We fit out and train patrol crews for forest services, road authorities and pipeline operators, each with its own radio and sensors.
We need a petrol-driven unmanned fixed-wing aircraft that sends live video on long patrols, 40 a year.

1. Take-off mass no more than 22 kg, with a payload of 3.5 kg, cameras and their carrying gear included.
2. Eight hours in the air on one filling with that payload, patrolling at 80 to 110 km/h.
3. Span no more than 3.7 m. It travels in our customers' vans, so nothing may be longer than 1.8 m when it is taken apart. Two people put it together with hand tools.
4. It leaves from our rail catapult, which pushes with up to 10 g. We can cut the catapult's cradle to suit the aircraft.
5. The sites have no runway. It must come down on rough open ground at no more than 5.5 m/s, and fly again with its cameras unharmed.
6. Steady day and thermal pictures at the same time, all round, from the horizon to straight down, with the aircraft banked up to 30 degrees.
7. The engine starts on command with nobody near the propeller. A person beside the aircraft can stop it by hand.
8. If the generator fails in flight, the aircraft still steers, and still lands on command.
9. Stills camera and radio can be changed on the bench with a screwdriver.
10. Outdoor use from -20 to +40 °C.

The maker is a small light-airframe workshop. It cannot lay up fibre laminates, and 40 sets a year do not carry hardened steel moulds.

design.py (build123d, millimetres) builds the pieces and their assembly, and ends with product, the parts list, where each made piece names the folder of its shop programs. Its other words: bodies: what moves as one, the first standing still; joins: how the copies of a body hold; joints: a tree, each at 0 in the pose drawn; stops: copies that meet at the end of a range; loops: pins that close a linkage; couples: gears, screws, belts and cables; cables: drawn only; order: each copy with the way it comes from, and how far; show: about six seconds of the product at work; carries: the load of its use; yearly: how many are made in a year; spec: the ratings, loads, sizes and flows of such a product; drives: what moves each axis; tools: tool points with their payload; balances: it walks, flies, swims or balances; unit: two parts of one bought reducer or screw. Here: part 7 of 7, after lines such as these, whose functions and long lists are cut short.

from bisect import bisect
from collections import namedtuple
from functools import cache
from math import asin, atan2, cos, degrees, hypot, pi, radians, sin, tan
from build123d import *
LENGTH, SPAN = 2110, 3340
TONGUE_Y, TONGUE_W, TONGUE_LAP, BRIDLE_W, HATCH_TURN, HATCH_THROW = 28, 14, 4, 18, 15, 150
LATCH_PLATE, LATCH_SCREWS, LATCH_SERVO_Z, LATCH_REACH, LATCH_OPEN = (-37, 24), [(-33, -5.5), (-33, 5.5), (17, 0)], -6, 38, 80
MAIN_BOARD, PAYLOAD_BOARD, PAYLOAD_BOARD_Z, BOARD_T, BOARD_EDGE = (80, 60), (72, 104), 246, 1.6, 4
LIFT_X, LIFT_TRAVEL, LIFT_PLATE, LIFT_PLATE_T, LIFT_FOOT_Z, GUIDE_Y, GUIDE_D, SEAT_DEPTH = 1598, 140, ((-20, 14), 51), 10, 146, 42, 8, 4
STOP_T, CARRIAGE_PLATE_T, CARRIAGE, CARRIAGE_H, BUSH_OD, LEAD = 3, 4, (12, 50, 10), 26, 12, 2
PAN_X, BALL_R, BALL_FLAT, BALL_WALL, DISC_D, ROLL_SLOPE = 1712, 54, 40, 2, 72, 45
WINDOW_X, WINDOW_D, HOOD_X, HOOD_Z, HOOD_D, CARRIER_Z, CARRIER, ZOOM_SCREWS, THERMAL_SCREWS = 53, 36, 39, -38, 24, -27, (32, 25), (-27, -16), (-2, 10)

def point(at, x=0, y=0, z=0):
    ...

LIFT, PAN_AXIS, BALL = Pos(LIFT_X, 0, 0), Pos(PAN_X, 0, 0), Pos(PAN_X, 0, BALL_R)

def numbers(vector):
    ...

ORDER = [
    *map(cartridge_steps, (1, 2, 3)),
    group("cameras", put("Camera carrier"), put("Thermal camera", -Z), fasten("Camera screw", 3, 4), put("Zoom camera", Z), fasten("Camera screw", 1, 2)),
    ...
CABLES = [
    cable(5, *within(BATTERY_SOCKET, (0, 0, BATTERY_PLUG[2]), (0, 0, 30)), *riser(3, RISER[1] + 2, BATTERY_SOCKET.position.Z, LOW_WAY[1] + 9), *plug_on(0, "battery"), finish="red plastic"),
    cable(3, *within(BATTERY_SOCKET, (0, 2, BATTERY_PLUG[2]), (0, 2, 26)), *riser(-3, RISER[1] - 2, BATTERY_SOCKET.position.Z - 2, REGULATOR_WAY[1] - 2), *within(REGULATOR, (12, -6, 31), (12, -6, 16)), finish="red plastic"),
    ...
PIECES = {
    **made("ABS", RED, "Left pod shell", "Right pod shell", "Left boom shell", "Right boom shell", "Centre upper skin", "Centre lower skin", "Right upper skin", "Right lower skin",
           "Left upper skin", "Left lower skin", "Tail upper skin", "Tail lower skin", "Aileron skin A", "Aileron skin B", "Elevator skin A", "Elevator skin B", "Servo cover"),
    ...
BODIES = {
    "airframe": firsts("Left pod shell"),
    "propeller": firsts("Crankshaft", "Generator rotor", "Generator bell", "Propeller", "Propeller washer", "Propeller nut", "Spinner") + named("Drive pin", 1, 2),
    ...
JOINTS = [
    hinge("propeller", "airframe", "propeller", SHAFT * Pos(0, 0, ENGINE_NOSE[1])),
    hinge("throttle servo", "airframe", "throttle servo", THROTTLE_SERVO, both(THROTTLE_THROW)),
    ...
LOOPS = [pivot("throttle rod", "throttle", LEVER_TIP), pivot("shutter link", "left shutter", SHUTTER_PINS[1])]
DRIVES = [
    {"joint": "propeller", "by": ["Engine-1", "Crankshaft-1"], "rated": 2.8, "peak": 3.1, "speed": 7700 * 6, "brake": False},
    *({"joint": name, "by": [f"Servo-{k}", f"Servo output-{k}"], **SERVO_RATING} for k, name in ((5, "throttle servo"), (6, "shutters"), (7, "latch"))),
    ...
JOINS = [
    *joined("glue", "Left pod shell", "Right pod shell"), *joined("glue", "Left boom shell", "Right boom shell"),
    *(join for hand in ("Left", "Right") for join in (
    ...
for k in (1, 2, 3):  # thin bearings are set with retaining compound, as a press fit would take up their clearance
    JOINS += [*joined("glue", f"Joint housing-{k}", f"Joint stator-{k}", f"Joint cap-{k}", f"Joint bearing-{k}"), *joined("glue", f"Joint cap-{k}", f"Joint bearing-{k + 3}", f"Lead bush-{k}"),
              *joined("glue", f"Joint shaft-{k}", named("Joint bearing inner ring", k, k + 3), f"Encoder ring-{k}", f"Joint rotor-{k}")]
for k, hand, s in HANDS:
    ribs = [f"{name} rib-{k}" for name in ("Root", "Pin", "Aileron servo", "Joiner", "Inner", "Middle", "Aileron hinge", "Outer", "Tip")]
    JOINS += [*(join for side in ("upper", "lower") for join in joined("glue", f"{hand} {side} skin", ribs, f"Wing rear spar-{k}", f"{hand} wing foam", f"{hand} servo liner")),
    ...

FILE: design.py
product = {
    "name": "701 Video, fixed-wing patrol aircraft (UAV)",
    "yearly": 40,
    "pieces": PIECES,
    "bodies": BODIES,
    "joins": JOINS,
    "joints": JOINTS,
    "loops": LOOPS,
    "stops": [{"joint": "lift", "at": 0, "between": ["Carriage plate-1", "Stop ring-1"]}, {"joint": "lift", "at": LIFT_TRAVEL, "between": ["Carriage-1", "Stop ring-3"]},
              {"joint": "hatch.turn", "at": 0, "between": ["Parachute hatch-1", "Parachute rim-1"]}],
    "couples": [{"follows": "lead screw", "drive": "lift", "ratio": -360 / LEAD, "between": ["Lead screw-1", "Lead nut-1"], "unit": True},
                {"follows": "lift motor", "drive": "lead screw", "ratio": -1, "between": ["Lift gear-2", "Lift gear-1"]}],
    "drives": DRIVES,
    "tools": [{"on": "Camera window-1", "at": numbers(point(BALL, WINDOW_X - 1)), "payload_kg": 0},
              {"on": "Front frame-1", "at": [PAN_X, 0, PAYLOAD_BOARD_Z], "payload_kg": 3.5}],
    "balances": True,
    "cables": CABLES,
    "order": ORDER,
    "show": [
        {"move": {"propeller": 720, "throttle servo": 30, "left aileron servo": 40, "right aileron servo": 40, "pan": 180, "tilt": 45}, "seconds": 1.2, "steady": True},
        {"move": {"propeller": 1800, "left aileron servo": -40, "right aileron servo": -40, "left elevator servo": 30, "right elevator servo": -30, "pan": 360, "tilt": 90, "roll": 25}, "seconds": 1.2, "steady": True},
        {"move": {"propeller": 2880, "left aileron servo": 0, "right aileron servo": 0, "left elevator servo": -30, "right elevator servo": 30, "tilt": 0, "roll": 0, "shutters": 60}, "seconds": 1, "steady": True},
        {"move": {"propeller": 3600, "throttle servo": -30, "left elevator servo": 0, "right elevator servo": 0, "lift": LIFT_TRAVEL}, "seconds": 1.6, "steady": True},
        {"move": {"latch": -LATCH_OPEN}, "seconds": 0.4}, {"move": {"hatch.turn": HATCH_TURN}, "seconds": 0.2}, {"move": {"hatch.slide": HATCH_THROW}, "seconds": 0.4}],
    "carries": [{"on": ["Fuel tank-1"], "newtons": 33}],  # the fuel
    "spec": {"size": [LENGTH, SPAN, None], "grams": 18800,  # the take-off mass of 22 kg, less 3.2 kg of fuel
             "volts": 22.2, "celsius": [-20, 40], "use": "aircraft, outdoor", "rpm": 7700},
}
